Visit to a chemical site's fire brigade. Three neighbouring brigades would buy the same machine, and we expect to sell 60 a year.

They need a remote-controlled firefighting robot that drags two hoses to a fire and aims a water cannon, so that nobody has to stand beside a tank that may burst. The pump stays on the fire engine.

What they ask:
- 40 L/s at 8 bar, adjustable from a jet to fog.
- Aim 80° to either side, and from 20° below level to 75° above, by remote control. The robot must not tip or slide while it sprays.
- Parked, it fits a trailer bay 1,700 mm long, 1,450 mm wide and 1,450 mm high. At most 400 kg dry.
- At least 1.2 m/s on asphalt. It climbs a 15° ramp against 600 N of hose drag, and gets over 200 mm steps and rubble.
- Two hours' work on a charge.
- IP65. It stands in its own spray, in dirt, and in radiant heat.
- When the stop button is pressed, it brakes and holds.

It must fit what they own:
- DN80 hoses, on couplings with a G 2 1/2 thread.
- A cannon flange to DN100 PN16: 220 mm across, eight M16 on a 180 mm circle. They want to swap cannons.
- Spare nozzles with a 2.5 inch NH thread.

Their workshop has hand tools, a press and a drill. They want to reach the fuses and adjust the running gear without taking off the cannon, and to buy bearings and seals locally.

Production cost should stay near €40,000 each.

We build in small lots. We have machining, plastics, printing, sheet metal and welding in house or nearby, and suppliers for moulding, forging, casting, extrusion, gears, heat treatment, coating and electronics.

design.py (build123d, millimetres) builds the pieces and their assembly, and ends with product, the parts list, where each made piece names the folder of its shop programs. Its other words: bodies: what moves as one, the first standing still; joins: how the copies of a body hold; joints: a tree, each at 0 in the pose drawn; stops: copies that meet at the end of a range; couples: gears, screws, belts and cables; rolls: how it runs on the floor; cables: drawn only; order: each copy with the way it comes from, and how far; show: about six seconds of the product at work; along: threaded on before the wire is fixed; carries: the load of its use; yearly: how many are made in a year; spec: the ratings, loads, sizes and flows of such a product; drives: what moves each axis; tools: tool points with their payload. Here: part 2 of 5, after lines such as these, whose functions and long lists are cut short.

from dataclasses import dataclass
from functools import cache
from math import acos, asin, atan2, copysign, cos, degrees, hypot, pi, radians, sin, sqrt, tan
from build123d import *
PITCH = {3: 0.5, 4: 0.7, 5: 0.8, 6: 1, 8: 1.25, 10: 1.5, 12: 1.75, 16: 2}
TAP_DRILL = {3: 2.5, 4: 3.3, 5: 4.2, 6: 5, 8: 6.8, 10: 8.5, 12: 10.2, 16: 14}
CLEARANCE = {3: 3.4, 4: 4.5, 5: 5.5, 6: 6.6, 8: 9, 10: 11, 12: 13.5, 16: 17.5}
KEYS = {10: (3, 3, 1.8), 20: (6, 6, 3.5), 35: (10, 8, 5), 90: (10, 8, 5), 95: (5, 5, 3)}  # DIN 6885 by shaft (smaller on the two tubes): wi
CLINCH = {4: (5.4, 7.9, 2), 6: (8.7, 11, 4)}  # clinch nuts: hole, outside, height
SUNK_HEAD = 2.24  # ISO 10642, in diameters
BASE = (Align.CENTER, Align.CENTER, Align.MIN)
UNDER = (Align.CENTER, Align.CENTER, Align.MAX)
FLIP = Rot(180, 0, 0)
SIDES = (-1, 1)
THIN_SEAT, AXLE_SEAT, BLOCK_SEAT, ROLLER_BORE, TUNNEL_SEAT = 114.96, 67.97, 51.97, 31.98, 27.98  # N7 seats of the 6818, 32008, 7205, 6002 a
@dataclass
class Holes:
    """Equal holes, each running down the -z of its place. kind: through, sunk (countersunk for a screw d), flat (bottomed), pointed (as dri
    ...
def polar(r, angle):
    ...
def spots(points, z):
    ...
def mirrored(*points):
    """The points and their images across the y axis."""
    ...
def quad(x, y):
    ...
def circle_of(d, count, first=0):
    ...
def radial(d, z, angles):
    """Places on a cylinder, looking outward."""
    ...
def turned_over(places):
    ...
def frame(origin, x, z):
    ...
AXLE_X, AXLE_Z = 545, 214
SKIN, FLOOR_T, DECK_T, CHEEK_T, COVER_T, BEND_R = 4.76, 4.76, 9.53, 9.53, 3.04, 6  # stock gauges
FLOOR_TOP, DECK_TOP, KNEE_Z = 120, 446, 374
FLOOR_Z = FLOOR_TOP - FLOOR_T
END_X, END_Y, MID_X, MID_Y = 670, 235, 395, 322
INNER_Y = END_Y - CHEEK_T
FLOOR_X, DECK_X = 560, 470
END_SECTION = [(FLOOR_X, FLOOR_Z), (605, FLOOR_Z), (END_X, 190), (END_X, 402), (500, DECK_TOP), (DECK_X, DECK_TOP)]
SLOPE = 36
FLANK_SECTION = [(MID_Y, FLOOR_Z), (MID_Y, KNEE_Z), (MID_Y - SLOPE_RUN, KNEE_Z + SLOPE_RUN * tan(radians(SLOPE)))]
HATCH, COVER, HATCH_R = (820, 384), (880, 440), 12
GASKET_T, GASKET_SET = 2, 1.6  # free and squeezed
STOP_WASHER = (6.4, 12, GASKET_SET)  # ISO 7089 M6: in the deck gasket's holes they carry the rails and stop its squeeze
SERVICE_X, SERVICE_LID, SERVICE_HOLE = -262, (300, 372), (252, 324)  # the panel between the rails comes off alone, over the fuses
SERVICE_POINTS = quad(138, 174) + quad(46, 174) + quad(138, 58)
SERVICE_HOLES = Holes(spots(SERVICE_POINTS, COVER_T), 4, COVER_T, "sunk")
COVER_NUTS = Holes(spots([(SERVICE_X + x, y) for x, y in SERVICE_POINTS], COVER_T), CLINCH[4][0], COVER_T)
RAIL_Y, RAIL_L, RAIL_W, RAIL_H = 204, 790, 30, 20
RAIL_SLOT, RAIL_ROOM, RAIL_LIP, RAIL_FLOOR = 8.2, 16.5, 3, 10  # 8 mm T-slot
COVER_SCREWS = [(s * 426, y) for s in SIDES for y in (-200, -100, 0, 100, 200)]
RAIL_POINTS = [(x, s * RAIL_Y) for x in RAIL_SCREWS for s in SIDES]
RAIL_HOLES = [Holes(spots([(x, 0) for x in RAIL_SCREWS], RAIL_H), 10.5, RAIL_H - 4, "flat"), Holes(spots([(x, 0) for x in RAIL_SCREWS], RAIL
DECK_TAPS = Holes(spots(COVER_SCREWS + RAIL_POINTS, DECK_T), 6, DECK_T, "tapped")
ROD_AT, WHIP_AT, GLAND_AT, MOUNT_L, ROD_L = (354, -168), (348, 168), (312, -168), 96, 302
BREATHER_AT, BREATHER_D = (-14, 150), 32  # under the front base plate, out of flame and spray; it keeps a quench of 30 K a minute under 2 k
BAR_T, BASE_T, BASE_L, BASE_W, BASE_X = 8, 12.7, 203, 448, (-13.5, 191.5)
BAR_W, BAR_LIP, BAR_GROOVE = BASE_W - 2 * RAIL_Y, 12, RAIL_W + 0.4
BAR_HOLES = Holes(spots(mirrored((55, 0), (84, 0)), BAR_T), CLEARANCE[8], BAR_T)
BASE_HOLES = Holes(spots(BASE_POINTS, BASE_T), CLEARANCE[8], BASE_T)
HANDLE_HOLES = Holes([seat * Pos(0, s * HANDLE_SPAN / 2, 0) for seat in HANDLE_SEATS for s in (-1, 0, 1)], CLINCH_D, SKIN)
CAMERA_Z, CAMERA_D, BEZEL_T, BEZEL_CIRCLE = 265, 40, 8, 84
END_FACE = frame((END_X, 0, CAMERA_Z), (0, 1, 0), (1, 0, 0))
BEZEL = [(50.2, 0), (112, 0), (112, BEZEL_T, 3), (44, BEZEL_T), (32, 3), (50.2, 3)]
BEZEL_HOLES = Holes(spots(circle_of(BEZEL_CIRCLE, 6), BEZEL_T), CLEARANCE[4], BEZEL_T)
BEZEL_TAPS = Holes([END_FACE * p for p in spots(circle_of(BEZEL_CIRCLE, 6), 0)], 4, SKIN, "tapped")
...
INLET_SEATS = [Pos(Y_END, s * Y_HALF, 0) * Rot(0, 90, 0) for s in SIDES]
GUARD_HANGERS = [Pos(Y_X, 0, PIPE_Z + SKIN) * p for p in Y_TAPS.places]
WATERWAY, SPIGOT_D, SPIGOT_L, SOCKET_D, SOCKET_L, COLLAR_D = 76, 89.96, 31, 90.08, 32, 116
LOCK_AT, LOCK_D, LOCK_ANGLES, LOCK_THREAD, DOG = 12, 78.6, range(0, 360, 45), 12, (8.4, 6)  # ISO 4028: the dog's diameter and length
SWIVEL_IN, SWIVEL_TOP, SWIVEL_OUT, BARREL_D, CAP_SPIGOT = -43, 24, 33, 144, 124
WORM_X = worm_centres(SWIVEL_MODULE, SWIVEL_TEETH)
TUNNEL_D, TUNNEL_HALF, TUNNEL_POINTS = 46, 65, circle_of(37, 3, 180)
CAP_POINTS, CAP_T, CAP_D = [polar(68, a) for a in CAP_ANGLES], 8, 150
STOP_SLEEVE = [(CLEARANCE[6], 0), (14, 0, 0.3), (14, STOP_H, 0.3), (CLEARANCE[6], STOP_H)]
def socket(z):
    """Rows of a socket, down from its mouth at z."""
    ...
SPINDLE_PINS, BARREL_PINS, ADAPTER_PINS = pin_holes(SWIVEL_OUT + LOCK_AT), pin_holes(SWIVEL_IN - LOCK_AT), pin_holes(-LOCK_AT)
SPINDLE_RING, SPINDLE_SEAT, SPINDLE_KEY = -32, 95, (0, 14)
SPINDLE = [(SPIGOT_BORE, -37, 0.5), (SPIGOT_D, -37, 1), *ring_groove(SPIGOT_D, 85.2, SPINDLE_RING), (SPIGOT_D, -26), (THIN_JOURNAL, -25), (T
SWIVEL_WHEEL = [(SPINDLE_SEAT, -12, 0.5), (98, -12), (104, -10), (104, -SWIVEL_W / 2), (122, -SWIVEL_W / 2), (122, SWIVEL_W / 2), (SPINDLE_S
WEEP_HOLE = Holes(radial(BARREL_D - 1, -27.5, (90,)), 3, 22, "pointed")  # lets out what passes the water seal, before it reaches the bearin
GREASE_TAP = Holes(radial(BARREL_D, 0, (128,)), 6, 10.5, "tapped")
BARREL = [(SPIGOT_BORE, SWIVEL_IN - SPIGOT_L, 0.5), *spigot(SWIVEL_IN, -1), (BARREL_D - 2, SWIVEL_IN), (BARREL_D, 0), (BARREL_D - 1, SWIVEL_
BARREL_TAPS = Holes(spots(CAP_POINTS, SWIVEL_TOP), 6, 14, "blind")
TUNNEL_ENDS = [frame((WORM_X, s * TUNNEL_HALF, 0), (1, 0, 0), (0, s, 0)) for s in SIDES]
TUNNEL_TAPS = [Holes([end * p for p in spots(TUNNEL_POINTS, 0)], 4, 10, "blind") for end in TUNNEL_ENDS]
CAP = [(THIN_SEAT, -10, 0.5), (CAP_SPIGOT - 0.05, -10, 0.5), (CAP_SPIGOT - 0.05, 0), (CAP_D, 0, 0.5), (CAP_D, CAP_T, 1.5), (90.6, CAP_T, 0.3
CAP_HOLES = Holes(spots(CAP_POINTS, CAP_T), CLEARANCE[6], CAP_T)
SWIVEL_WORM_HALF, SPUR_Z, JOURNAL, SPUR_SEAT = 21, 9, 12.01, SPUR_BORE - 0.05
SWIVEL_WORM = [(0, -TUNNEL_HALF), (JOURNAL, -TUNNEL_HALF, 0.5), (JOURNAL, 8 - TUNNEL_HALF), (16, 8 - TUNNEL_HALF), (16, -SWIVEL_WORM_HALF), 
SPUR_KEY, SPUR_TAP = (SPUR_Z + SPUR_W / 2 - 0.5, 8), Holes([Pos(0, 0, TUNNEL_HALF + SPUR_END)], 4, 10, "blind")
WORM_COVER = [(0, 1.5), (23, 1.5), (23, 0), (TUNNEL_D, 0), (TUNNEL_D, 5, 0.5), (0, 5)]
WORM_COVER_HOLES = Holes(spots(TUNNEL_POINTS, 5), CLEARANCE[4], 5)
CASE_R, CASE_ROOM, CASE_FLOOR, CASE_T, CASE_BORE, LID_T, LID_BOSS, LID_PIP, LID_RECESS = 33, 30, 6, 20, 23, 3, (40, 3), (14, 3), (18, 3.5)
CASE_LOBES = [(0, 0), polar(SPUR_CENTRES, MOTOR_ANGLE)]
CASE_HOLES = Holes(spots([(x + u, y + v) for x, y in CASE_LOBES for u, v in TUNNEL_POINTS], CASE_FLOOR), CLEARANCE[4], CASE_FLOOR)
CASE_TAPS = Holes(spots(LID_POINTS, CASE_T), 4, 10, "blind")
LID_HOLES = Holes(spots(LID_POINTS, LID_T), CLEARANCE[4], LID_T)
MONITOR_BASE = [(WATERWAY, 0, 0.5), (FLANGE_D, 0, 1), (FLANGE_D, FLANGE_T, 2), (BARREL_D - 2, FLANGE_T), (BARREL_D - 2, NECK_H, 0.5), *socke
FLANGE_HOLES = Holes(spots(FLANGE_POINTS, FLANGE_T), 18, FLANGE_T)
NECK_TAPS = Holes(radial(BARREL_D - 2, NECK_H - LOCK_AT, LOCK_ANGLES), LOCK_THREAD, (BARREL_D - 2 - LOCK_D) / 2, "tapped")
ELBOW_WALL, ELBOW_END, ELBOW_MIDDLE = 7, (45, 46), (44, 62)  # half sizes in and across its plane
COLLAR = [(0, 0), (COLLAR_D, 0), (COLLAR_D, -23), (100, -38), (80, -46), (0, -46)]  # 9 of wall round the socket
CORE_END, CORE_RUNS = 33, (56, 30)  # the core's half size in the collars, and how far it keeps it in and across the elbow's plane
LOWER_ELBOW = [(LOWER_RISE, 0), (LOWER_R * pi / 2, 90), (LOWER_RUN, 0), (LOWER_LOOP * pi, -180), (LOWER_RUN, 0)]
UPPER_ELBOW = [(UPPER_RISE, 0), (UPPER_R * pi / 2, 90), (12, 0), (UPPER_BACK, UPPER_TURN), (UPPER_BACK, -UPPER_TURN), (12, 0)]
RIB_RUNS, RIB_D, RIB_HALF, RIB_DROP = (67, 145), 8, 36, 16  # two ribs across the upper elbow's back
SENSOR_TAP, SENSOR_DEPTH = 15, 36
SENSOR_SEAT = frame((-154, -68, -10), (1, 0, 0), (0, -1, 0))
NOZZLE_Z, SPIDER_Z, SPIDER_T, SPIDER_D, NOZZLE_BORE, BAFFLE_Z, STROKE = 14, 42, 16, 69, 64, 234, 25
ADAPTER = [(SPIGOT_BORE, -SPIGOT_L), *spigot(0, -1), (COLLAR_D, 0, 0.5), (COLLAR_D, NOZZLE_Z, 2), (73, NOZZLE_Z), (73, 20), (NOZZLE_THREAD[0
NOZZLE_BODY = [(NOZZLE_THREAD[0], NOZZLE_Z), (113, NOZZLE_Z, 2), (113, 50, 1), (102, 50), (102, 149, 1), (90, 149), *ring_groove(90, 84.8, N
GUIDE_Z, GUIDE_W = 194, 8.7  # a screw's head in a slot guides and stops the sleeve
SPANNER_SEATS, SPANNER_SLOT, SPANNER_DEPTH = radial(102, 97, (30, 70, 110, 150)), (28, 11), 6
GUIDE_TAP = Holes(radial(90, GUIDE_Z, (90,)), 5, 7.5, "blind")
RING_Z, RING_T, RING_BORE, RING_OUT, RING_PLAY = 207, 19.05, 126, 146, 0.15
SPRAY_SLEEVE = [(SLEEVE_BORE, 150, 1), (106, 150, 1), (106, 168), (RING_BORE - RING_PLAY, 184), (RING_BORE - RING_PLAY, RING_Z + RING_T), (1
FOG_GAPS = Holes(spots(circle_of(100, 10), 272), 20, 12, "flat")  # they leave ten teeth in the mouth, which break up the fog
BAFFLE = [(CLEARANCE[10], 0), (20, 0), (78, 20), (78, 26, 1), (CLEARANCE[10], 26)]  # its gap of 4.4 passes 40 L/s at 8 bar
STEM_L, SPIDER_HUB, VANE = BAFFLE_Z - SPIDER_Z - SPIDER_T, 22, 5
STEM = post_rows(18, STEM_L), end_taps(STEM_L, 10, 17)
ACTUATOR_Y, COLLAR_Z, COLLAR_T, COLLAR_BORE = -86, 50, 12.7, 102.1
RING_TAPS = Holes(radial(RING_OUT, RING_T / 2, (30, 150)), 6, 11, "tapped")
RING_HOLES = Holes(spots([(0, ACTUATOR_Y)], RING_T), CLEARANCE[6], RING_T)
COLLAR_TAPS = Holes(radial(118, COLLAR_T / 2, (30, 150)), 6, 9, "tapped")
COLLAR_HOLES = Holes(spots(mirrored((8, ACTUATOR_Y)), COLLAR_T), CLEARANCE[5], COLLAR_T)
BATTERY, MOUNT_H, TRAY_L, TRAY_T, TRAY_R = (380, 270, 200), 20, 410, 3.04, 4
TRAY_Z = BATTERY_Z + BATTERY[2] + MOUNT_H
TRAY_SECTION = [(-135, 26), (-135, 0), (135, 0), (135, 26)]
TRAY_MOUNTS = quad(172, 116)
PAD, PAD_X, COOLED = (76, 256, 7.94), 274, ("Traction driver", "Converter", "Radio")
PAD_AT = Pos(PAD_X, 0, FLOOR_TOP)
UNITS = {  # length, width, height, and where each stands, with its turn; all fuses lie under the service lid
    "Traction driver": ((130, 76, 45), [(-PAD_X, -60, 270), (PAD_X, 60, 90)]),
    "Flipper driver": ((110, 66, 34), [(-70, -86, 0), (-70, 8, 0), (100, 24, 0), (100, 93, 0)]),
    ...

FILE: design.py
BOARD, BOARD_T, BOARD_AT, BOARD_POINTS, BOARD_LIFT = (140, 100), 1.6, (86, -62), quad(65, 45), 10


def unit_points(size):
    return [(s * (size[0] / 2 - 6), s * (size[1] / 2 - 8)) for s in SIDES]


def unit_seats(unit):
    return [Pos(x, y, FLOOR_TOP + PAD[2] if unit in COOLED else TRAY_Z + TRAY_T) * Rot(0, 0, turn) for x, y, turn in UNITS[unit][1]]


def unit_feet(units):
    return [seat * p for unit in units for seat in unit_seats(unit) for p in spots(unit_points(UNITS[unit][0]), 0)]


ON_TRAY = [unit for unit in UNITS if unit not in COOLED]
TRAY_TAPS = Holes([Pos(0, 0, -TRAY_Z) * p for p in unit_feet(ON_TRAY)], 4, TRAY_T, "tapped")
PAD_TAPS = Holes([PAD_AT.inverse() * p for p in unit_feet(COOLED) if p.position.X > 0], 4, PAD[2], "tapped")
TRAY_STANDOFFS = Holes(spots([(BOARD_AT[0] + x, BOARD_AT[1] + y) for x, y in BOARD_POINTS], TRAY_T), 4.2, TRAY_T)

# Bought drives and fasteners, to catalogue sizes
TRACTION_SERVO, FLIPPER_SERVO, MOTOR_FLANGE = (110, -85, 200), (60, -92, 143), 8  # frame, start, length
PINION_Z = GEAR_Z - MOTOR_Z
TRACTION_HOLES = Holes(turned_over(spots(MOTOR_POINTS, -MOTOR_FLANGE)), CLEARANCE[5], MOTOR_FLANGE)
TRACTION_TAPS = Holes(spots(PINION_POINTS, PINION_Z), 8, 14, "flat")
FLIPPER_MOTOR_HOLES = Holes(turned_over(spots(BLOCK_POINTS, -MOTOR_FLANGE)), CLEARANCE[5], MOTOR_FLANGE)
SWIVEL_MOTOR_TAPS = Holes(spots(TUNNEL_POINTS, 0), 4, 9, "flat")
SWIVEL_MOTOR_L = 192
ACTUATOR_TAPS = Holes(turned_over(spots(mirrored((8, 0)), 0)), 5, 10, "flat")
ROD_END = RING_Z - COLLAR_Z - COLLAR_T
BOX_AT, BOX_SIZE = (-12, 14), (54, 52, 42)
BOX_POINTS = TUNNEL_POINTS[::2]
HARNESS_D, CLIP_T, CLIP_REACH, CLIP_SPACER = 14, 1.2, 18, (4.3, 8, 3)
SCREWS = {"Cap screw": "ISO4762", "Button screw": "ISO7380", "Bolt": "ISO4017", "Set screw": "ISO4026", "Sunk screw": "ISO10642"}
CAP_HEAD = {3: 5.5, 4: 7, 5: 8.5, 6: 10, 8: 13, 10: 16, 12: 18, 16: 24}
BUTTON_HEAD = {4: 7.6, 6: 10.5, 8: 14}
BOLT_HEAD = {8: (13, 5.3), 10: (16, 6.4), 16: (24, 10)}
KEY_SIZE = {3: 2.5, 4: 3, 5: 4, 6: 5, 8: 6, 10: 8, 12: 10, 16: 14}
END_WASHER, CARRIER_WASHER, AXLE_WASHER = (4.3, 14, 1), (8.4, 16, 1.6), (21, 44, 8)  # bore, outside, thickness


# Sketches and features that several pieces use


def chamfered(rows):
    """(radius, z) points of a section, its chamfers cut."""
    points = []
    for k, (d, z, *size) in enumerate(rows):
        here = Vector(d / 2, z)
        for other in (rows[k - 1], rows[(k + 1) % len(rows)]) if size else ():
            corner = here + (Vector(other[0] / 2, other[1]) - here).normalized() * size[0]
            points.append((corner.X, corner.Y))
        if not size:
            points.append((d / 2, z))
    return points


def shape_of(points, plane=Plane.XY):
    with BuildSketch(plane) as sketch:
        with BuildLine():
            Polyline(*points, close=True)
        make_face()
    return sketch.sketch


def section(rows):
    return shape_of(chamfered(rows), Plane.XZ)


@cache
def cutter(d, depth, kind):
    """The room that one hole takes."""
    rows = [(0, 1), (d, 1), (d, -depth), (0, -depth)]
    if kind == "pointed":
        rows[-1] = (0, -depth - d / 2 / tan(radians(59)))
    if kind == "sunk":
        head, clear = SUNK_HEAD * d + 0.1, CLEARANCE[d]
        rows[1:3] = [(head, 1), (head, 0), (clear, (clear - head) / 2), (clear, -depth)]
    if kind == "blind":
        core, end = TAP_DRILL[d], -depth - 3 * PITCH[d]
        rows[-1:] = [(core, -depth), (core, end), (0, end - core / 2 / tan(radians(59)))]
    return Solid.revolve(section(rows).face(), 360, Axis.Z)


def drill(*sets):
    for holes in sets:
        add([place * cutter(holes.d, holes.depth, holes.kind) for place in holes.places], mode=Mode.SUBTRACT)


def plain_holes(points, d):
    with Locations(*points):
        Circle(d / 2, mode=Mode.SUBTRACT)


def folded(points, thickness, radius):
    """Section of a bent sheet in XZ, from the corners of its outside."""
    with BuildSketch(Plane.XZ) as sketch:
        with BuildLine():
            FilletPolyline(*points, radius=radius + thickness)
            offset(amount=thickness, side=Side.LEFT)
        make_face()
    return sketch.sketch


def tangents(wheels):
    """For wheels (x, y, r) in anticlockwise order: the angle at which a belt leaves each."""
    return [degrees(atan2(v - y, u - x) - acos((r - s) / hypot(u - x, v - y))) for (x, y, r), (u, v, s) in zip(wheels, wheels[1:] + wheels[:1])]


def loop(wheels, out=0):
    """The line of a belt round the wheels, that far outside them."""
    leave, edges = tangents(wheels), []
    on = lambda k, angle: Vector(wheels[k][:2]) + Vector(polar(wheels[k][2] + out, angle))
    for k in range(len(wheels)):
        wrap = (leave[k] - leave[k - 1]) % 360
        edges.append(Edge.make_three_point_arc(on(k, leave[k - 1]), on(k, leave[k] - wrap / 2), on(k, leave[k])))
        edges.append(Edge.make_line(on(k, leave[k]), on((k + 1) % len(wheels), leave[k])))
    return Wire(edges)


def links(wheels, phase):
    """A place on the cord line for each link of a track, with y outward; the first lies phase pitches into the first wheel."""
    cord = loop(wheels, BELT_T / 2)
    count = round(cord.length / (2 * pi * (SPROCKET_R + BELT_T / 2) / POCKETS))
    return [frame(cord @ (t := (k + phase) % count / count), -(cord % t), (0, 0, 1)) for k in range(count)]


def gear_outline(module, teeth):
    """Involute teeth of 20 degrees, the first on +x."""
    pitch_r, pressure = module * teeth / 2, radians(20)
    base, root, tip = pitch_r * cos(pressure), pitch_r - 1.25 * module, pitch_r + module
    involute = lambda a: tan(a) - a
    half = lambda r: degrees(pi / 2 / teeth - BACKLASH * module / 2 / pitch_r + involute(pressure) - involute(acos(min(base / r, 1))))
    edges = []
    for k in range(teeth):
        at = 360 * k / teeth
        rise, fall = ([polar(r, at + s * half(r)) for r in (root, pitch_r - module / 4, tip)] for s in SIDES)
        edges += [Edge.make_three_point_arc(*rise), Edge.make_line(rise[2], fall[2]), Edge.make_three_point_arc(*fall[::-1]), Edge.make_line(fall[0], polar(root, at + 360 / teeth - half(root)))]
    return Face(Wire(edges))


def tooth_gap(module, teeth, z):
    """The gap that a right-handed worm on +x rolls out of its wheel at height z."""
    pitch_r, centres, lead = wheel_diameter(module, teeth) / 2, worm_centres(module, teeth), worm_lead(module)
    rack = lambda x, side: lead * atan2(z, centres - x) / 2 / pi + side * (lead / 4 + (5.5 * module - hypot(centres - x, z)) * tan(radians(20)))

    def flank(x, side):
        y = 0.01 * (pitch_r - x) / (rack(x + 0.01, side) - rack(x, side))
        return Vector(x, y, z).rotate(Axis.Z, degrees((rack(x, side) - y) / pitch_r))

    root, top = centres - sqrt((6.75 * module) ** 2 - z**2), pitch_r + 1.3 * module
    rise, fall = ([flank(x, side) for x in (root, (root + top) / 2, top)] for side in SIDES)
    return Wire([Edge.make_three_point_arc(*rise), Edge.make_line(rise[2], fall[2]), Edge.make_three_point_arc(*fall[::-1]), Edge.make_three_point_arc(fall[0], (root, rack(root, 0), z), rise[0])])


def cut_worm(module, half):
    """A right-handed groove that passes +x at z = 0."""
    lead, root, depth, low = worm_lead(module), 4.25 * module, 2.5 * module, worm_groove(module) / 2
    high = low + depth * tan(radians(20))
    groove = shape_of([(root, -low), (root + depth, -high), (root + depth, high), (root, low)], Plane.XZ).face()
    turn = Solid.sweep(groove, Edge.make_helix(lead, lead, root), is_frenet=True)
    count = int(half / lead + 0.5) + 1
    for k in range(-count, count):
        add(Pos(0, 0, k * lead) * turn, mode=Mode.SUBTRACT, clean=False)


def key_reach(shaft):
    """From the axis to the bottom of a hub's keyway."""
    _, height, depth = KEYS[shaft]
    return shaft / 2 - depth + height + 0.3


def key_seat(shaft, z):
    return frame((shaft / 2 - KEYS[shaft][2], 0, z), (0, 0, 1), (1, 0, 0))


def cut_keyseat(shaft, z, length, turn=0):
    with BuildSketch(Plane(Rot(0, 0, turn) * key_seat(shaft, z))) as seat:
        SlotOverall(length, KEYS[shaft][0])
    extrude(seat.sketch, amount=KEYS[shaft][1], mode=Mode.SUBTRACT)


def cut_keyway(shaft, start, end, turn=0):
    with Locations(Pos(0, 0, start) * Rot(0, 0, turn)):
        Box(key_reach(shaft), KEYS[shaft][0], end - start, align=(Align.MIN, Align.CENTER, Align.MIN), mode=Mode.SUBTRACT)


def along(path, run):
    """The place that far along an elbow's centre line, with z downstream."""
    place = Location()
    for length, bend in path:
        part = min(run, length)
        if bend:
            radius = length / radians(bend)
            place = place * Pos(-radius, 0, 0) * Rot(0, -bend * part / length, 0) * Pos(radius, 0, 0)
        else:
            place = place * Pos(0, 0, part)
        run -= part
    return place


def mouths(path):
    """Both faces of an elbow, with z outward."""
    return [FLIP, along(path, sum(length for length, _ in path))]


def lock_taps(path):
    """Where a bend hangs over its collar, one screw is left out."""
    gaps = [(0, 180), (1, 0)] if path is LOWER_ELBOW else [(0, 180)]
    return [Holes([mouth * p for p in radial(COLLAR_D, -LOCK_AT, [a for a in LOCK_ANGLES if (k, a) not in gaps])], LOCK_THREAD, (COLLAR_D - LOCK_D) / 2, "tapped") for k, mouth in enumerate(mouths(path))]


def waterway(path, wall, count=17):
    """An elbow's body, oval in the middle; with wall, the room inside it."""
    total, ovals = sum(length for length, _ in path), []
    for k in range(count):
        run, swell = 6 + (total - 12) * k / (count - 1), 1 - (2 * k / (count - 1) - 1) ** 2
        limits = [CORE_END + max(min(run, total - run) - kept, 0) / 3 if wall else total for kept in CORE_RUNS]
        a, b = (min(end + (middle - end) * swell - wall, most) for end, middle, most in zip(ELBOW_END, ELBOW_MIDDLE, limits))
        ovals.append(along(path, run) * Wire([Edge.make_ellipse(a, b + 0.1)]))
    return Solid.make_loft(ovals)


def tube(path, d):
    """A round bar along a wire."""
    return Solid.sweep(Face(Wire.make_circle(d / 2, Plane(path @ 0, z_dir=path % 0))), path)


def turned(rows, *holes):
    """A piece that is only turned and drilled."""
    with BuildPart() as piece:
        revolve(section(rows), Axis.Z)
        drill(*holes)
    return piece.part


# Hull


def make_floor():
    with BuildPart() as floor:
        with BuildSketch():
            Rectangle(2 * FLOOR_X, 2 * INNER_Y)
            Rectangle(2 * MID_X, 2 * (MID_Y - SKIN))
        extrude(amount=FLOOR_T)
    return floor.part


def make_nose():
    with BuildPart() as nose:
        extrude(folded(END_SECTION, SKIN, BEND_R), amount=INNER_Y, both=True)
        drill(Holes([END_FACE], CAMERA_D + 1, SKIN), BEZEL_TAPS)
    return nose.part


def make_tail():
    with BuildPart() as tail:
        add(make_nose())
        drill(Holes(PANEL_SEATS, PANEL_D + 0.5, SKIN), TAIL_NUTS)
    return tail.part


def make_cheek():
    outline = [(x - AXLE_X, z - AXLE_Z) for x, z in [(MID_X, FLOOR_Z), *END_SECTION[1:-1], (MID_X, DECK_TOP)]]
    with BuildPart() as cheek:
        with BuildSketch():
            with BuildLine():
                FilletPolyline(*outline, radius=BEND_R + SKIN)
                Line(outline[-1], outline[0])
            make_face()
            for points, width in (([(0, 0)], NOSE_D + 0.3), (CLAMP_POINTS, CLEARANCE[10])):
                with Locations(*[(x + sum(TAKE_UP) / 2, y) for x, y in points]):
                    SlotCenterToCenter(TAKE_UP[1] - TAKE_UP[0], width, mode=Mode.SUBTRACT)
        extrude(amount=CHEEK_T)
    return cheek.part


def make_draw_lug():
    with BuildPart() as lug:
        Box(*DRAW_LUG, align=BASE)
        drill(DRAW_HOLE)
    return lug.part


def make_flank():
    with BuildPart() as flank:
        extrude(folded(FLANK_SECTION, SKIN, BEND_R), amount=MID_X, both=True)
        drill(HANDLE_HOLES, Holes([Pos(MID_Y, y, z) * Rot(0, 90, 0) for y, z in MOUNTS], BOSS_D, SKIN))
    return flank.part


def make_step_plate():
    outline = [*FLANK_SECTION[:2], (END_Y, KNEE_Z + (MID_Y - END_Y) * tan(radians(SLOPE)))]
    with BuildPart() as plate:
        with BuildSketch():
            with BuildLine():
                FilletPolyline(*outline, radius=BEND_R + SKIN)
                Polyline(outline[-1], (END_Y, FLOOR_Z), outline[0])
            make_face()
        extrude(amount=SKIN)
    return plate.part


def make_deck():
    with BuildPart() as deck:
        with BuildSketch():
            Rectangle(2 * DECK_X, 2 * INNER_Y)
            RectangleRounded(*HATCH, HATCH_R, mode=Mode.SUBTRACT)
        extrude(amount=DECK_T)
        drill(DECK_TAPS)
    return deck.part


def make_frame_boss():
    return turned(FRAME_BOSS, BOSS_TAP)


def make_frame_rib():
    """x runs inward from the flank."""
    z, top = MOUNT[1], KNEE_Z - RIB_SNIPE
    with BuildPart() as rib:
        with BuildSketch():
            Polygon((RIB_SNIPE, FLOOR_TOP), (RIB_FOOT, FLOOR_TOP), (RIB_DEEP, z - 30), (RIB_DEEP, z + 30), (RIB_HEAD, top), (0, top), (0, FLOOR_TOP + RIB_SNIPE), align=None)
            with Locations((0, z)):
                Rectangle(2 * (BOSS_IN - SKIN), BOSS_D, mode=Mode.SUBTRACT)
        extrude(amount=SKIN)
    return rib.part


def make_cooling_pad():
    with BuildPart() as pad:
        with BuildSketch():
            RectangleRounded(*PAD[:2], 4)
        extrude(amount=PAD[2])
        drill(PAD_TAPS)
    return pad.part


def make_battery_bearer():
    with BuildPart() as bearer:
        Box(*BEARER, align=BASE)
        drill(BEARER_TAPS)
    return bearer.part


def make_camera_gasket():
    with BuildPart() as gasket:
        with BuildSketch():
            Circle(BEZEL[1][0] / 2 - 1)
            plain_holes([(0, 0)], CAMERA_D + 1)
            plain_holes(circle_of(BEZEL_CIRCLE, 6), CLEARANCE[4])
        extrude(amount=GASKET_T)
    return gasket.part


def make_deck_gasket():
    with BuildPart() as gasket:
        with BuildSketch():
            RectangleRounded(*COVER, HATCH_R)
            RectangleRounded(*HATCH, HATCH_R, mode=Mode.SUBTRACT)
            plain_holes(COVER_SCREWS + RAIL_POINTS, STOP_WASHER[1] + 0.5)
        extrude(amount=GASKET_T)
    return gasket.part


def make_deck_cover():
    with BuildPart() as cover:
        with BuildSketch():
            RectangleRounded(*COVER, HATCH_R)
            plain_holes(COVER_SCREWS + RAIL_POINTS, CLEARANCE[6])
            plain_holes([ROD_AT, WHIP_AT, GLAND_AT], 16.4)
            plain_holes([BREATHER_AT], BREATHER_D + 0.4)
            with Locations((SERVICE_X, 0)):
                RectangleRounded(*SERVICE_HOLE, HATCH_R, mode=Mode.SUBTRACT)
        extrude(amount=COVER_T)
        drill(COVER_NUTS)
    return cover.part


def make_service_gasket():
    with BuildPart() as gasket:
        with BuildSketch():
            RectangleRounded(*SERVICE_LID, HATCH_R)
            RectangleRounded(*SERVICE_HOLE, HATCH_R, mode=Mode.SUBTRACT)
            plain_holes(SERVICE_POINTS, CLEARANCE[4])
        extrude(amount=GASKET_T)
    return gasket.part


def make_service_lid():
    with BuildPart() as lid:
        with BuildSketch():
            RectangleRounded(*SERVICE_LID, HATCH_R)
        extrude(amount=COVER_T)
        drill(SERVICE_HOLES)
    return lid.part


def rail_section():
    half = [(RAIL_W / 2, 0), (RAIL_W / 2, 7), (RAIL_W / 2 - 3, 8), (RAIL_W / 2 - 3, 12), (RAIL_W / 2, 13), (RAIL_W / 2, RAIL_H), (RAIL_SLOT / 2, RAIL_H), (RAIL_SLOT / 2, RAIL_H - RAIL_LIP), (RAIL_ROOM / 2, RAIL_H - RAIL_LIP), (RAIL_ROOM / 2, RAIL_FLOOR)]
    return half + [(-y, z) for y, z in half[::-1]]


def make_rail():
    with BuildPart() as rail:
        extrude(shape_of(rail_section(), Plane.YZ), amount=RAIL_L / 2, both=True)
        drill(*RAIL_HOLES)
    return rail.part


def make_base_bar():
    """Straddles the rail."""
    with BuildPart() as bar:
        with Locations((0, 0, BAR_T)):
            Box(BASE_L, BAR_W, BAR_T + BAR_LIP, align=UNDER)
        Box(BASE_L, BAR_GROOVE, BAR_LIP, align=UNDER, mode=Mode.SUBTRACT)
        drill(BAR_HOLES)
    return bar.part


def base_taps(end):
    """Threads for the riser's foot in the front (0) or the rear (1) base plate."""
    x, y = FOOT_LUGS[end]
    return Holes(spots([(PAN_X + x - BASE_X[end], s * y) for s in SIDES], BASE_T), 10, BASE_T, "tapped")


def base_plate(end):
    with BuildPart() as plate:
        with BuildSketch():
            RectangleRounded(BASE_L, BASE_W, 3)
        extrude(amount=BASE_T)
        drill(base_taps(end), BASE_HOLES)
    return plate.part


def make_front_base_plate():
    return base_plate(0)


def make_rear_base_plate():
    return base_plate(1)


def make_camera_bezel():
    return turned(BEZEL, BEZEL_HOLES)


def make_tray():
    with BuildPart() as tray:
        extrude(Rot(0, 0, 90) * folded(TRAY_SECTION, TRAY_T, TRAY_R), amount=TRAY_L / 2, both=True)
        drill(TRAY_TAPS, TRAY_STANDOFFS, Holes(spots(TRAY_MOUNTS, TRAY_T), CLEARANCE[6], TRAY_T))
    return tray.part


def make_control_board():
    with BuildPart() as board:
        with BuildSketch():
            Rectangle(*BOARD)
            plain_holes(BOARD_POINTS, 3.2)
        extrude(amount=BOARD_T)
    return board.part


# Corners and drives


def make_corner_housing():
    return turned(HOUSING)


def make_corner_clamp():
    d, width, depth = CLAMP_GROOVE
    with BuildPart() as clamp:
        revolve(section(CLAMP), Axis.Z)
        revolve(section([(d - width, 0), (d + width, 0), (d + width, depth), (d - width, depth)]), Axis.Z, mode=Mode.SUBTRACT)
        drill(CLAMP_HOLES, CLAMP_TAP)
    return clamp.part


def gearbox_outline():
    with BuildSketch() as outline:
        Circle(GEARBOX_R)
        Rectangle(2 * GEARBOX_HALF, GEARBOX_TOP, align=(Align.CENTER, Align.MIN))
        fillet([v for v in outline.vertices() if 0 < v.Y < GEARBOX_R], 12)
    return outline.sketch


def make_worm_case():
    """One block holds the worm's bearings and locates the wheel's; it is packed with semi-fluid gear grease."""
    seat = HOUSING_Z - GEARBOX_Z
    with BuildPart() as case:
        extrude(gearbox_outline(), amount=GEARBOX_T)
        revolve(section([(0, 0), (GEARBOX_ROOM, 0), (GEARBOX_ROOM, GEARBOX_DEPTH), (GEARBOX_BORE, GEARBOX_DEPTH), (GEARBOX_BORE, seat), (HOUSING_D, seat), (HOUSING_D, GEARBOX_T), (0, GEARBOX_T)]), Axis.Z, mode=Mode.SUBTRACT)
        drill(Holes(GEARBOX_ENDS[:1], BLOCK_SEAT, 2 * GEARBOX_HALF))
        with Locations(*GEARBOX_ENDS):
            Cone(BLOCK_SEAT / 2 - 0.5, BLOCK_SEAT / 2 + 0.5, 1, align=UNDER, mode=Mode.SUBTRACT)
        drill(GEARBOX_LID_TAPS, GEARBOX_CLAMP_TAPS, *GEARBOX_END_TAPS)
    return case.part


def make_worm_case_lid():
    return turned(GEARBOX_LID, GEARBOX_LID_HOLES)


def make_wheel_spacer():
    return turned(WHEEL_SPACER)


def make_flipper_sleeve():
    with BuildPart() as sleeve:
        revolve(section(SLEEVE), Axis.Z)
        drill(SLEEVE_PLATE_TAPS, SLEEVE_DOWELS)
        for turn in KEY_TURNS:
            cut_keyseat(90, *SLEEVE_KEY, turn)
    return sleeve.part


def make_setting_ring():
    return turned(SETTING_RING)


def make_axle():
    with BuildPart() as axle:
        revolve(section(AXLE), Axis.Z)
        drill(Holes([FLIP], *AXLE_BORE, "pointed"))
        for z, length in AXLE_KEYS:
            cut_keyseat(SHAFT_D, z, length)
    return axle.part

def make_wheel_hub():
    with BuildPart() as hub:
        revolve(section(HUB), Axis.Z)
        drill(HUB_SPROCKET_TAPS, HUB_NOSE_TAPS, HUB_WHEEL_TAPS, HUB_DOWELS, NOSE_DOWELS)
        cut_keyway(SHAFT_D, HUB_START, HUB_GRIP)
    return hub.part


def make_flipper_worm():
    with BuildPart() as worm:
        revolve(section(FLIPPER_WORM), Axis.Z)
        drill(Holes([Pos(0, 0, WORM_FAR) * FLIP], *WORM_BORE, "pointed"))
        cut_keyseat(WORM_STUB, *FLIPPER_WORM_KEY)
        cut_worm(FLIPPER_MODULE, WORM_HALF)
    return worm.part


def make_worm_block():
    """Closes the worm's tunnel and takes its thrust."""
    with BuildPart() as block:
        with BuildSketch():
            RectangleRounded(BLOCK_W, BLOCK_W, 4)
        extrude(amount=BLOCK_T)
        drill(BLOCK_HOLES)
    return block.part


def gear_blank(module, teeth, width, shaft, hub):
    """hub: its length through the bore."""
    tip, boss = module * (teeth + 2), [(shaft + 20, width), (shaft + 20, hub, 1)] * (hub > width)
    return [(shaft, 0, 0.5), (tip, 0), (tip, width), *boss, (shaft, hub, 0.5)]


def spur_gear(module, teeth, width, shaft, hub, *holes):
    with BuildPart() as gear:
        extrude(gear_outline(module, teeth), amount=width, dir=(0, 0, 1))
        Hole(shaft / 2 + 5)
        revolve(section([(min(d, module * (teeth - 4)), *rest) for d, *rest in gear_blank(module, teeth, width, shaft, hub)]), Axis.Z)
        cut_keyway(shaft, 0, hub)
        drill(*holes)
    return gear.part


def make_axle_gear():
    return spur_gear(*AXLE_GEAR, GEAR_HOLES)


def make_drive_pinion():
    with BuildPart() as pinion:
        extrude(gear_outline(DRIVE_MODULE, PINION_TEETH), amount=GEAR_W, dir=(0, 0, 1))
        Hole(PINION_TIP / 2 - 4 * DRIVE_MODULE)
        revolve(section([(min(d, PINION_TIP - 6 * DRIVE_MODULE), *rest) for d, *rest in PINION]), Axis.Z)
        drill(PINION_HOLES)
    return pinion.part


def drive_outline():
    return Face(loop([(0, 0, GEARBOX_R), (-GEAR_CENTRES, 0, BRACKET_D / 2)]))


def make_drive_case():
    """Holds the traction gears in semi-fluid gear grease."""
    with BuildPart() as case:
        extrude(drive_outline(), amount=DRIVE_T, dir=(0, 0, 1))
        drill(*[Holes([Pos(*at) * FLIP], d, DRIVE_T - DRIVE_FLOOR, "flat") for at, d in DRIVE_ROOMS])
        drill(Holes([FLIP], DRIVE_PILOT, DRIVE_T), DRIVE_HOLES, DRIVE_TAPS)
    return case.part


def make_drive_cover():
    with BuildPart() as cover:
        with BuildSketch():
            add(drive_outline())
            plain_holes([(-GEAR_CENTRES, 0)], PINION_ROOM + 0.4)
            plain_holes(GEARBOX_POINTS, CLEARANCE[5])
            plain_holes(DRIVE_POINTS, CLEARANCE[6])
        extrude(amount=COVER_T)
    return cover.part


def make_motor_bracket():
    return turned(BRACKET, BRACKET_HOLES, BRACKET_TAPS)


# Tracks, rollers and flippers


def pockets():
    """A sprocket's pockets; the first lies on +x."""
    with BuildSketch() as sketch:
        with PolarLocations(0, POCKETS):
            add(Face(loop([(POCKET_AT, 0, POCKET_R), (SPROCKET_R + 4, 0, POCKET_MOUTH / 2 + 1)])))
    return sketch.sketch


def make_track_sprocket():
    with BuildPart() as wheel:
        revolve(section(SPROCKET), Axis.Z)
        extrude(pockets(), amount=SPROCKET_W, both=True, mode=Mode.SUBTRACT)
        drill(Holes(spots(SPROCKET_WINDOWS, SPROCKET_WEB / 2), WINDOW_D, SPROCKET_WEB), SPROCKET_HOLES, SPROCKET_PIN_HOLES)
    return wheel.part


def spoke_windows():
    inner, outer = SPOKE_SPAN
    with BuildSketch() as windows:
        Circle(outer)
        Circle(inner, mode=Mode.SUBTRACT)
        with PolarLocations(outer / 2 + 2, 5):
            Rectangle(outer, SPOKE_W, mode=Mode.SUBTRACT)
        fillet(windows.vertices(), 8)
    return windows.sketch


def make_flipper_sprocket():
    cuts = [pockets(), spoke_windows()]
    with BuildPart() as wheel:
        with BuildSketch():
            Circle(SPROCKET_R)
            add(cuts, mode=Mode.SUBTRACT)
            plain_holes([(0, 0)], HUB_NOSE)
        extrude(amount=FLIPPER_SPROCKET_W)
        drill(FLIPPER_SPROCKET_HOLES, FLIPPER_PIN_HOLES, RIVET_HOLES)
    return wheel.part


def make_guide_ring():
    with BuildPart() as ring:
        with BuildSketch():
            Circle(SPROCKET_R)
            plain_holes([(0, 0)], GUIDE_RING_BORE)
            plain_holes(RIVET_POINTS, RIVET_HOLES.d)
        extrude(amount=GUIDE_RING_T)
    return ring.part


def flipper_outline():
    at, length, width = TIP_SLOT
    with BuildSketch() as outline:
        add(Face(loop([(0, 0, ROOT_R), (0, ROLLER_AT, TIP_R)])))
        with Locations((0, ROOT_END)):
            Rectangle(2 * ROOT_R, ROOT_R, align=(Align.CENTER, Align.MAX), mode=Mode.SUBTRACT)
        for window in FLIPPER_WINDOWS:
            for side in SIDES if window[0][0] > 0 else (1,):
                add(rounded_window([(side * x, y) for x, y in window[::side]], 5), mode=Mode.SUBTRACT)
        with Locations((0, at)):
            SlotOverall(length, width, rotation=90, mode=Mode.SUBTRACT)
    return outline.sketch


def rounded_window(points, radius):
    face = shape_of(points).face()
    return face.fillet_2d(radius, face.vertices())


def make_inner_flipper_plate():
    with BuildPart() as plate:
        with BuildSketch():
            add(flipper_outline())
            Polygon((12 - ROOT_R, ROOT_END), *mirrored(ROOT_LOBE), (ROOT_R - 12, ROOT_END), align=None)
            plain_holes([(0, 0)], PLATE_PILOT + 0.3)
            plain_holes(circle_of(SLEEVE_CIRCLE, 6), CLEARANCE[8])
        extrude(amount=INNER_PLATE_T)
        drill(PLATE_DOWEL_HOLES, PLATE_SCREW_HOLES)
    return plate.part


def make_outer_flipper_plate():
    with BuildPart() as plate:
        with BuildSketch() as outline:
            add(flipper_outline())
            plain_holes([(0, 0)], ROOT_OPENING)
            fillet([v for v in outline.vertices() if v.Y < ROOT_END + 1], 10)
            plain_holes(EDGE_POSTS + MIDDLE_SCREWS, CLEARANCE[6])
        extrude(amount=OUTER_PLATE_T)
    return plate.part


def slide_outline():
    (start, end), (run, drop) = SLIDE_ENDS, SLIDE_RAMP
    back = [(x, -depth) for x, side in zip(SLIDE_BACK, SIDES) for depth in (SLIDE_DEEP, SLIDE_STEP)[::side]]
    with BuildSketch() as outline:
        Polygon((start + run, 0), (start, -drop), (start, -SLIDE_LIP), *back, (end, -SLIDE_LIP), (end, -drop), (end - run, 0), align=None)
        with Locations(*SLIDE_POSTS):
            Circle(SLIDE_LUG)
        fillet([v for v in outline.vertices() if abs(v.Y + SLIDE_STEP) < 0.01 or abs(v.Y + SLIDE_DEEP) < 0.01 and SLIDE_BACK[0] < v.X < SLIDE_BACK[1]], 7)
    return outline.sketch


def slide_groove():
    """Seen from the track; it widens toward both ends."""
    (start, end), (run, more), half = SLIDE_ENDS, SLIDE_FLARE, SLIDE_GROOVE[0] / 2
    side = [(start - 10, half + more), (start + run, half), (end - run, half), (end + 10, half + more)]
    return shape_of(side + [(x, -z) for x, z in side[::-1]], Plane.XZ)


def make_slide_rail():
    with BuildPart() as rail:
        extrude(slide_outline(), amount=FLIPPER_TRACK_W / 2, both=True)
        with Locations(*[(0, -SLIDE_LIP, side * SLIDE_W) for side in SIDES]):
            Box(ROLLER_AT, SPROCKET_R, SLIDE_W, align=(Align.MIN, Align.MAX, Align.CENTER), mode=Mode.SUBTRACT)
        extrude(slide_groove(), amount=SLIDE_GROOVE[1], both=True, mode=Mode.SUBTRACT)
        drill(*SLIDE_HOLES)
    return rail.part


def make_flipper_post():
    return turned(*FLIPPER_POST)


def make_jack_post():
    with BuildPart() as post:
        with Locations((0, JACK_TOP, 0)):
            Box(*JACK_POST, align=(Align.CENTER, Align.MAX, Align.CENTER))
        drill(JACK_POST_TAPS, JACK_TAP)
    return post.part


def make_tip_yoke():
    """Its legs pass the roller, and their notches bear on its spacers."""
    with BuildPart() as yoke:
        with BuildSketch():
            with Locations((0, -YOKE_END)):
                Rectangle(YOKE_W, YOKE_BACK - YOKE_END, align=(Align.CENTER, Align.MAX))
            plain_holes([(0, 0)], ROLLER_SPACER[1][0])
        extrude(amount=YOKE_T / 2, both=True)
        with BuildSketch(Plane.YZ):
            with Locations((YOKE_BRIDGE - YOKE_BACK, 0)):
                Rectangle(YOKE_BACK, YOKE_T - 2 * YOKE_LEG, align=(Align.MIN, Align.CENTER))
        extrude(amount=YOKE_W, both=True, mode=Mode.SUBTRACT)
    return yoke.part


def make_frame_post():
    return turned(*FRAME_POST)


def make_link_post():
    return turned(*LINK_POST)


def make_roller_axle():
    return turned(*ROLLER_AXLE)


def make_end_axle():
    return turned(*END_AXLE)


def make_tip_axle():
    return turned(*TIP_AXLE)


def make_road_roller():
    return turned(ROAD_ROLLER, ROAD_HOLES)


def make_small_roller():
    return turned(SMALL_ROLLER, SMALL_HOLES)


def make_tip_roller():
    return turned(TIP_ROLLER)


def make_roller_spacer():
    return turned(ROLLER_SPACER)


def make_end_spacer():
    return turned(END_SPACER)


def make_frame_sleeve():
    return turned(FRAME_SLEEVE)


def make_side_spacer():
    return turned(SIDE_SPACER)


def make_track_frame():
    with BuildPart() as plate:
        with BuildSketch():
            with Locations((0, 207)):
                Rectangle(2 * MOUNT[0] - 60, 110)
            with Locations((0, 243)):
                Circle(34)
            for side in SIDES:
                x, z = side * MOUNT[0], MOUNT[1]
                add(Face(loop([(x, z, 44), (x + side * 38, z + 18, 12)])))
                add(Face(loop([(x + side * 30, z - 14, 18), (side * END_ROLLER[0], END_ROLLER[1], 15)])))
            for middle, size in FRAME_WINDOWS:
                with Locations(*mirrored(middle)):
                    RectangleRounded(*size, 10, mode=Mode.SUBTRACT)
            plain_holes(MOUNTS, CLEARANCE[16])
            plain_holes(BEAM_POSTS + CARRIER_POSTS + mirrored(END_ROLLER), CLEARANCE[8])
            plain_holes(LINK_POSTS, CLEARANCE[6])
        extrude(amount=FRAME_T)
        drill(FRAME_NUTS)
    return plate.part


def make_roller_beam():
    rollers = mirrored(*[(x, ROAD_Z) for x in ROAD_X])
    with BuildPart() as beam:
        with BuildSketch():
            with Locations((0, 163)):
                RectangleRounded(2 * ROAD_X[-1] + 44, 42, 12)
            for x, z in rollers:
                add(Face(loop([(x, z, 27), (x, 160, 18)])))
            plain_holes(rollers + BEAM_POSTS, CLEARANCE[8])
        extrude(amount=FRAME_T)
    return beam.part


def make_carrier_bracket():
    x, z = BRACKET_POSTS[1]
    with BuildPart() as bracket:
        with BuildSketch():
            Circle(33)
            add(Face(loop([(0, -6, 22), (-x - 4, z, 15), (x + 4, z, 15)])))
            SlotOverall(23, CLEARANCE[8], rotation=90, mode=Mode.SUBTRACT)
            plain_holes([*BRACKET_POSTS, (0, BRACKET_TIE)], CLEARANCE[8])
        extrude(amount=FRAME_T)
    return bracket.part


def make_side_plate():
    with BuildPart() as plate:
        with BuildSketch() as outline:
            with Locations((0, SIDE_PLATE_Z)):
                RectangleRounded(*SIDE_PLATE, 36)
            plain_holes(mirrored(*[(x, ROAD_Z - 8) for x in ROAD_X]), 118)
            plain_holes(mirrored((CARRIER[0], 298)), 96)
            fillet([v for v in outline.vertices() if abs(v.X) < ROAD_X[-1] - 25 and v.Y < SIDE_PLATE_Z or abs(abs(v.X) - CARRIER[0]) < 50], 30)
            plain_holes(SIDE_SCREWS, CLEARANCE[6])
        extrude(amount=SIDE_PLATE_T)
    return plate.part


# Feed pipe


def riser_line():
    """From the pipe's socket up to the flange."""
    bend = Edge.make_circle(RISER_BEND, Plane.XZ.shift_origin((RISER_BEND, 0, RISER_BEND)), 180, 270)
    return Wire([Edge.make_line((RISER_END - 10, 0, 0), bend @ 1), bend, Edge.make_line(bend @ 0, (0, 0, RISER_TOP - 10))])


def pipe_collar(face):
    return [(0, face - 44), (Y_D - 4, face - 44), (PIPE_COLLAR, face - 24), (PIPE_COLLAR, face), (0, face)]


def riser_body():
    with BuildPart() as body:
        add(tube(riser_line(), RISER_D))
        revolve(section([(0, RISER_TOP - 42), (RISER_D - 12, RISER_TOP - 42), (RISER_D + 20, RISER_TOP - 31), (FLANGE_D, RISER_TOP - FLANGE_T), (FLANGE_D, RISER_TOP), (0, RISER_TOP)]), Axis.Z)
        revolve(Rot(0, 90, 0) * section(pipe_collar(RISER_END)), Axis.X)
        with BuildSketch(Plane.XY.offset(RISER_BOTTOM)):
            with Locations((-4, 0)):
                Ellipse(56, 40)
        with BuildSketch(Plane.XY.offset(64)):
            with Locations((-2, 0)):
                Ellipse(40, 30)
        loft()
    return body.part


def make_riser():
    with BuildPart() as riser:
        add(riser_body())
        add(tube(riser_line(), RISER_BORE), mode=Mode.SUBTRACT)
        drill(Holes([Pos(0, 0, RISER_TOP)], RISER_BORE + 4, 12, "flat"), Holes(radial(2 * RISER_END, 0, (0,)), PIPE_D + 0.3, PIPE_SOCKET, "flat"), RISER_TAPS)
    return riser.part


def make_riser_foot():
    (front_x, front_y), (rear_x, rear_y) = FOOT_LUGS
    with BuildPart() as foot:
        with BuildSketch():
            add(Face(loop([(front_x + 8, 0, 27), (-4, 0, 54)])))
            add(Face(loop([(front_x, -front_y, FOOT_R), (front_x, front_y, FOOT_R)])))
            for side in SIDES:
                add(Face(loop([(10, side * 12, 40), (rear_x, side * rear_y, FOOT_R)])))
        extrude(amount=FOOT_T)
        drill(FOOT_HOLES)
    return foot.part


def make_feed_pipe():
    with BuildPart() as pipe:
        with BuildSketch():
            Circle(PIPE_D / 2)
            Circle(PIPE_D / 2 - PIPE_WALL, mode=Mode.SUBTRACT)
        extrude(amount=PIPE_TO - PIPE_FROM)
    return pipe.part


def y_branches(d):
    """Both branches of the Y-piece as round bars."""
    with BuildLine() as line:
        first = Line((0, 0), polar(Y_STRAIGHT, Y_ANGLE))
        bend = JernArc(first @ 1, first % 1, Y_BEND, -Y_ANGLE)
        Line(bend @ 1, (Y_END, Y_HALF))
    branch = tube(line.wire(), d)
    return [branch, FLIP * branch]


def y_hub(d, back):
    with BuildSketch() as half:
        Circle(d / 2)
        Rectangle(back, d, align=(Align.MAX, Align.CENTER))
        with Locations((-back, 0)):
            Rectangle(2 * d, d, align=(Align.MIN, Align.MIN), mode=Mode.INTERSECT)
    return Solid.revolve(half.face(), 360, Axis.X)


def y_body():
    with BuildPart() as body:
        add(y_hub(PIPE_COLLAR, Y_BACK))
        add(y_branches(Y_D))
        with Locations(*Y_TAPS.places):
            Cone(16, 13, 36, align=UNDER)
    return body.part


def make_y_piece():
    with BuildPart() as fork:
        add(y_body())
        add([y_hub(PIPE_D - 9, Y_BACK), *y_branches(Y_BORE)], mode=Mode.SUBTRACT)
        drill(Holes(radial(2 * Y_BACK, 0, (180,)), PIPE_D + 0.3, PIPE_SOCKET, "flat"), Holes(INLET_SEATS, NIPPLE_SPIGOT, NIPPLE_DEPTH, "flat"), Y_TAPS)
        drill(Holes([DRAIN_SEAT], QUARTER_THREAD[0], DRAIN_DEPTH))
    return fork.part


def make_inlet_nipple():
    return turned(NIPPLE)


def make_inlet_guard():
    toe, front, back = GUARD_X
    with BuildPart() as guard:
        extrude(Pos(toe, 0, 0) * Rot(0, 0, 90) * folded(GUARD_SECTION, SKIN, BEND_R), amount=back - toe, dir=(1, 0, 0))
        with BuildSketch(Plane.XZ):
            Polygon(*GUARD_RAKE, (front, GUARD_TOP), (toe, GUARD_TOP), align=None)
            with Locations(GUARD_LEG_SLOT[0]):
                SlotOverall(*GUARD_LEG_SLOT[1], rotation=90)
        extrude(amount=GUARD_Y, both=True, mode=Mode.SUBTRACT)
        with BuildSketch(Plane.XY.offset(GUARD_TOP)):
            with Locations(*GUARD_SLOTS):
                SlotOverall(*GUARD_SLOT)
        extrude(amount=-SKIN, mode=Mode.SUBTRACT)
        split(bisect_by=Plane(TAIL_TOP).offset(SKIN))
        drill(Holes(GUARD_HANGERS, CLEARANCE[8], SKIN))
    return guard.part


def make_guard_foot():
    with BuildPart() as foot:
        with BuildSketch():
            RectangleRounded(*GUARD_FOOT, 4)
        extrude(amount=SKIN)
        drill(GUARD_FOOT_HOLES)
    return foot.part


def make_flange_gasket():
    with BuildPart() as gasket:
        with BuildSketch():
            Circle(FLANGE_D / 2 - 1)
            plain_holes([(0, 0)], RISER_BORE + 6)
            plain_holes(FLANGE_POINTS, FLANGE_HOLES.d)
        extrude(amount=GASKET_T)
    return gasket.part


# Monitor


def make_monitor_base():
    return turned(MONITOR_BASE, FLANGE_HOLES, NECK_TAPS)


def barrel_bosses(past=0):
    """The worm's tunnel and the ribs for the cap's screws."""
    with BuildPart() as bosses:
        with Locations((WORM_X, 0, 0)):
            Cylinder(TUNNEL_D / 2, 2 * (TUNNEL_HALF + past), rotation=(90, 0, 0))
        with Locations(*spots(CAP_POINTS, 0)):
            Cone(8, 8 - (SWIVEL_TOP + past) / 30, SWIVEL_TOP + past, align=BASE)
            Cone(2.5, 8, 16, align=UNDER)
    return bosses.part


def make_swivel_housing():
    with BuildPart() as housing:
        add(barrel_bosses())
        Cylinder(CAP_SPIGOT / 2 + 2, 4 * SWIVEL_TOP, mode=Mode.SUBTRACT)
        revolve(section(BARREL), Axis.Z)
        drill(Holes(TUNNEL_ENDS[:1], TUNNEL_SEAT, 2 * TUNNEL_HALF), BARREL_TAPS, *TUNNEL_TAPS, BARREL_PINS, WEEP_HOLE, GREASE_TAP)
    return housing.part


def make_swivel_cap():
    return turned(CAP, CAP_HOLES)


def make_swivel_spindle():
    with BuildPart() as spindle:
        revolve(section(SPINDLE), Axis.Z)
        drill(SPINDLE_PINS)
        cut_keyseat(SPINDLE_SEAT, *SPINDLE_KEY)
    return spindle.part


def make_stop_sleeve():
    return turned(STOP_SLEEVE)


def make_swivel_worm():
    with BuildPart() as worm:
        revolve(section(SWIVEL_WORM), Axis.Z)
        drill(SPUR_TAP)
        cut_keyseat(SPUR_BORE, TUNNEL_HALF + SPUR_KEY[0], SPUR_KEY[1])
        cut_worm(SWIVEL_MODULE, SWIVEL_WORM_HALF)
    return worm.part


def make_worm_cover():
    return turned(WORM_COVER, WORM_COVER_HOLES)


def make_swivel_gear():
    return spur_gear(*SWIVEL_GEAR)


def case_outline():
    return Face(loop([(*lobe, CASE_R) for lobe in CASE_LOBES]))


def make_gear_case():
    with BuildPart() as case:
        extrude(case_outline(), amount=CASE_T, dir=(0, 0, 1))
        drill(Holes(spots(CASE_LOBES[:1], CASE_T), 2 * CASE_ROOM, CASE_T - CASE_FLOOR, "flat"), Holes(spots(CASE_LOBES[1:], CASE_T), 2 * CASE_ROOM, CASE_T - CASE_FLOOR, "flat"))
        drill(Holes(spots(CASE_LOBES, CASE_FLOOR), CASE_BORE, CASE_FLOOR), CASE_HOLES, CASE_TAPS)
    return case.part


def make_gear_lid():
    with BuildPart() as lid:
        extrude(case_outline(), amount=LID_T, dir=(0, 0, 1))
        with Locations(*spots(CASE_LOBES, LID_T)):
            Cylinder(LID_BOSS[0] / 2, LID_BOSS[1], align=BASE)
            Cylinder(LID_PIP[0] / 2, LID_BOSS[1] + LID_PIP[1], align=BASE)
        drill(LID_HOLES, Holes(turned_over(spots(CASE_LOBES, 0)), *LID_RECESS, "flat"))
    return lid.part


def elbow_body(path):
    with BuildPart() as body:
        add(waterway(path, 0))
        for mouth in mouths(path):
            revolve(mouth * section(COLLAR), Axis(mouth))
    return body.part

def elbow(body, path):
    with BuildPart() as piece:
        add(body)
        add(waterway(path, ELBOW_WALL), mode=Mode.SUBTRACT)
        for mouth in mouths(path):
            revolve(mouth * section([(0, 1), (COLLAR_D, 1), (COLLAR_D, 0), *socket(0), (0, -SOCKET_L)]), Axis(mouth), mode=Mode.SUBTRACT)
        drill(*lock_taps(path))
    return piece.part


def make_lower_elbow():
    return elbow(elbow_body(LOWER_ELBOW), LOWER_ELBOW)


def upper_elbow_body():
    with BuildPart() as body:
        add(elbow_body(UPPER_ELBOW))
        with Locations(SENSOR_SEAT):
            Cone(24, 22, 34, align=UNDER)
        with BuildLine() as arc:
            ThreePointArc((ELBOW_MIDDLE[0] - RIB_DROP, -RIB_HALF), (ELBOW_MIDDLE[0], 0), (ELBOW_MIDDLE[0] - RIB_DROP, RIB_HALF))
        add([along(UPPER_ELBOW, run) * tube(arc.wire(), RIB_D) for run in RIB_RUNS])
    return body.part


def make_upper_elbow():
    with BuildPart() as piece:
        add(elbow(upper_elbow_body(), UPPER_ELBOW))
        drill(Holes([SENSOR_SEAT], QUARTER_THREAD[0], SENSOR_TAP), Holes([SENSOR_SEAT], QUARTER_CORE, SENSOR_DEPTH))
    return piece.part


def make_outlet_adapter():
    return turned(ADAPTER, ADAPTER_PINS)


def spanner_slots():
    with BuildSketch(*SPANNER_SEATS) as slots:
        SlotOverall(*SPANNER_SLOT, rotation=90)
    return slots.sketch


def make_nozzle_body():
    with BuildPart() as body:
        revolve(section(NOZZLE_BODY), Axis.Z)
        extrude(spanner_slots(), amount=-SPANNER_DEPTH, mode=Mode.SUBTRACT)
        drill(GUIDE_TAP)
    return body.part


def make_spray_sleeve():
    with BuildPart() as sleeve:
        revolve(section(SPRAY_SLEEVE), Axis.Z)
        with BuildSketch(Plane.XZ):
            with Locations((0, GUIDE_Z - STROKE / 2)):
                SlotOverall(STROKE + GUIDE_W, GUIDE_W, rotation=90)
        extrude(amount=-RING_OUT, mode=Mode.SUBTRACT)
        drill(FOG_GAPS)
    return sleeve.part


def lugged_ring(outside, bore, lug_r, thickness, *holes):
    with BuildPart() as ring:
        with BuildSketch() as outline:
            Circle(outside / 2)
            with Locations((0, ACTUATOR_Y / 2)):
                SlotCenterToCenter(-ACTUATOR_Y, 2 * lug_r, rotation=90)
            fillet([v for v in outline.vertices() if abs(hypot(v.X, v.Y) - outside / 2) < 0.01 and v.Y < -1], 8)
            plain_holes([(0, 0)], bore)
        extrude(amount=thickness)
        drill(*holes)
    return ring.part


def make_sleeve_ring():
    return lugged_ring(RING_OUT, RING_BORE, 10, RING_T, RING_HOLES, RING_TAPS)


def make_actuator_collar():
    return lugged_ring(118, COLLAR_BORE, 16, COLLAR_T, COLLAR_HOLES, COLLAR_TAPS)


def make_spider():
    """Holds the baffle's stem and straightens the flow."""
    with BuildPart() as spider:
        with BuildSketch() as windows:
            Circle(NOZZLE_BORE / 2)
            Circle(SPIDER_HUB / 2, mode=Mode.SUBTRACT)
            with PolarLocations(NOZZLE_BORE / 4, 3):
                Rectangle(NOZZLE_BORE / 2 + 2, VANE, mode=Mode.SUBTRACT)
            fillet(windows.vertices(), 3.5)
        cut = extrude(amount=SPIDER_T, mode=Mode.PRIVATE)
        Cylinder(SPIDER_D / 2, SPIDER_T, align=BASE)
        add(cut, mode=Mode.SUBTRACT)
        drill(Holes([Pos(0, 0, SPIDER_T)], CLEARANCE[10], SPIDER_T))
    return spider.part


def make_baffle_stem():
    return turned(*STEM)


def make_baffle():
    return turned(BAFFLE)


# Bought parts


def hexagon(flats, z=0):
    with BuildSketch(Plane.XY.offset(z)) as sketch:
        RegularPolygon(flats / 2, 6, major_radius=False)
    return sketch.sketch


def make_screw(kind, d, length):
    shank, tip = [(0, -length), (d, -length, min(0.12 * d, 0.6)), (d, 0)], 0.55 * d
    with BuildPart() as screw:
        if kind == "Cap screw":
            revolve(section([*shank, (CAP_HEAD[d], 0), (CAP_HEAD[d], d, 0.1 * d), (0, d)]), Axis.Z)
            extrude(hexagon(KEY_SIZE[d], d), amount=-tip, mode=Mode.SUBTRACT)
        elif kind == "Button screw":
            head = BUTTON_HEAD[d]
            revolve(section([*shank, (head, 0), (head, 0.15 * tip), (0.9 * head, 0.4 * tip), (0.7 * head, 0.75 * tip), (0.42 * head, tip), (0, tip)]), Axis.Z)
            extrude(hexagon(0.62 * d, tip), amount=-0.6 * tip, mode=Mode.SUBTRACT)
        elif kind == "Bolt":
            revolve(section([*shank, (0, 0)]), Axis.Z)
            extrude(hexagon(BOLT_HEAD[d][0]), amount=BOLT_HEAD[d][1])
        elif kind == "Sunk screw":
            revolve(section([*shank[:2], (d, d * (1 - SUNK_HEAD) / 2), (SUNK_HEAD * d, 0), (0, 0)]), Axis.Z)
            extrude(hexagon(0.62 * d), amount=-0.4 * d, mode=Mode.SUBTRACT)
        else:
            revolve(section([*shank, (0, 0)]), Axis.Z)
            extrude(hexagon(d / 2), amount=-0.39 * length, mode=Mode.SUBTRACT)
    return screw.part


def make_dog_screw(length):
    d, (dog, dog_length) = LOCK_THREAD, DOG
    with BuildPart() as screw:
        revolve(section([(0, -length), (dog, -length, 0.25), (dog, dog_length - length), (d, dog_length - length, 1), (d, 0, 1), (0, 0)]), Axis.Z)
        extrude(hexagon(d / 2), amount=-8, mode=Mode.SUBTRACT)
    return screw.part


def make_rivet():
    d, grip = RIVET
    head = [(d, 0), (8.7, 0), (7.2, 1.4), (4.2, 2.5), (0, 3)]
    return turned(head + [(size, -grip - z) for size, z in head[::-1]])


def make_washer(bore, outside, thickness):
    return turned([(bore, 0), (outside, 0), (outside, thickness), (bore, thickness)])


def make_nut(d, flats, height):
    with BuildPart() as nut:
        extrude(hexagon(flats), amount=height)
        Hole(d / 2)
    return nut.part


def make_clinch_nut(d):
    shank, outside, height = CLINCH[d]
    return turned([(d, -0.9), (shank, -0.9), (shank, 0), (outside, 0), (outside, height), (d, height)])


def make_circlip(bore, outside, thickness):
    with BuildPart() as clip:
        revolve(section([(bore, -thickness), (outside, -thickness), (outside, 0), (bore, 0)]), Axis.Z, 345)
    return clip.part


def worm_wheel(rows, module, teeth, width):
    """Throated, so that the worm touches it along lines; the first tooth lies on +x."""
    gap = Solid.make_loft([tooth_gap(module, teeth, (width + 1) * k / 4) for k in range(-2, 3)])
    with BuildPart() as wheel:
        revolve(section(rows), Axis.Z)
        Torus(worm_centres(module, teeth), 4.5 * module, mode=Mode.SUBTRACT)
        add([Rot(0, 0, 360 * (k + 0.5) / teeth) * gap for k in range(teeth)], mode=Mode.SUBTRACT, clean=False)
    return wheel.part


def make_flipper_worm_wheel():
    with BuildPart() as wheel:
        add(worm_wheel(FLIPPER_WHEEL, FLIPPER_MODULE, FLIPPER_TEETH, WHEEL_W))
        for turn in KEY_TURNS:
            cut_keyway(90, *WHEEL_HUB, turn)
    return wheel.part


def make_swivel_worm_wheel():
    with BuildPart() as wheel:
        add(worm_wheel(SWIVEL_WHEEL, SWIVEL_MODULE, SWIVEL_TEETH, SWIVEL_W))
        cut_keyway(SPINDLE_SEAT, SWIVEL_WHEEL[0][1], SWIVEL_W / 2)
    return wheel.part


def make_grease_nipple():
    with BuildPart() as nipple:
        revolve(section([(0, -5.5), (6, -5.5, 0.5), (6, 0), (5, 3), (4.4, 6), (6.5, 8), (4, 10.5), (0, 10.5)]), Axis.Z)
        extrude(hexagon(7), amount=3)
    return nipple.part


def make_drain_valve():
    with BuildPart() as valve:
        revolve(section([(0, -11), (QUARTER_THREAD[0], -11, 1), (QUARTER_THREAD[0], 0), (16, 0), (16, 22, 1), (8, 22), (8, 12), (0, 12)]), Axis.Z)
        extrude(hexagon(17), amount=8)
    return valve.part
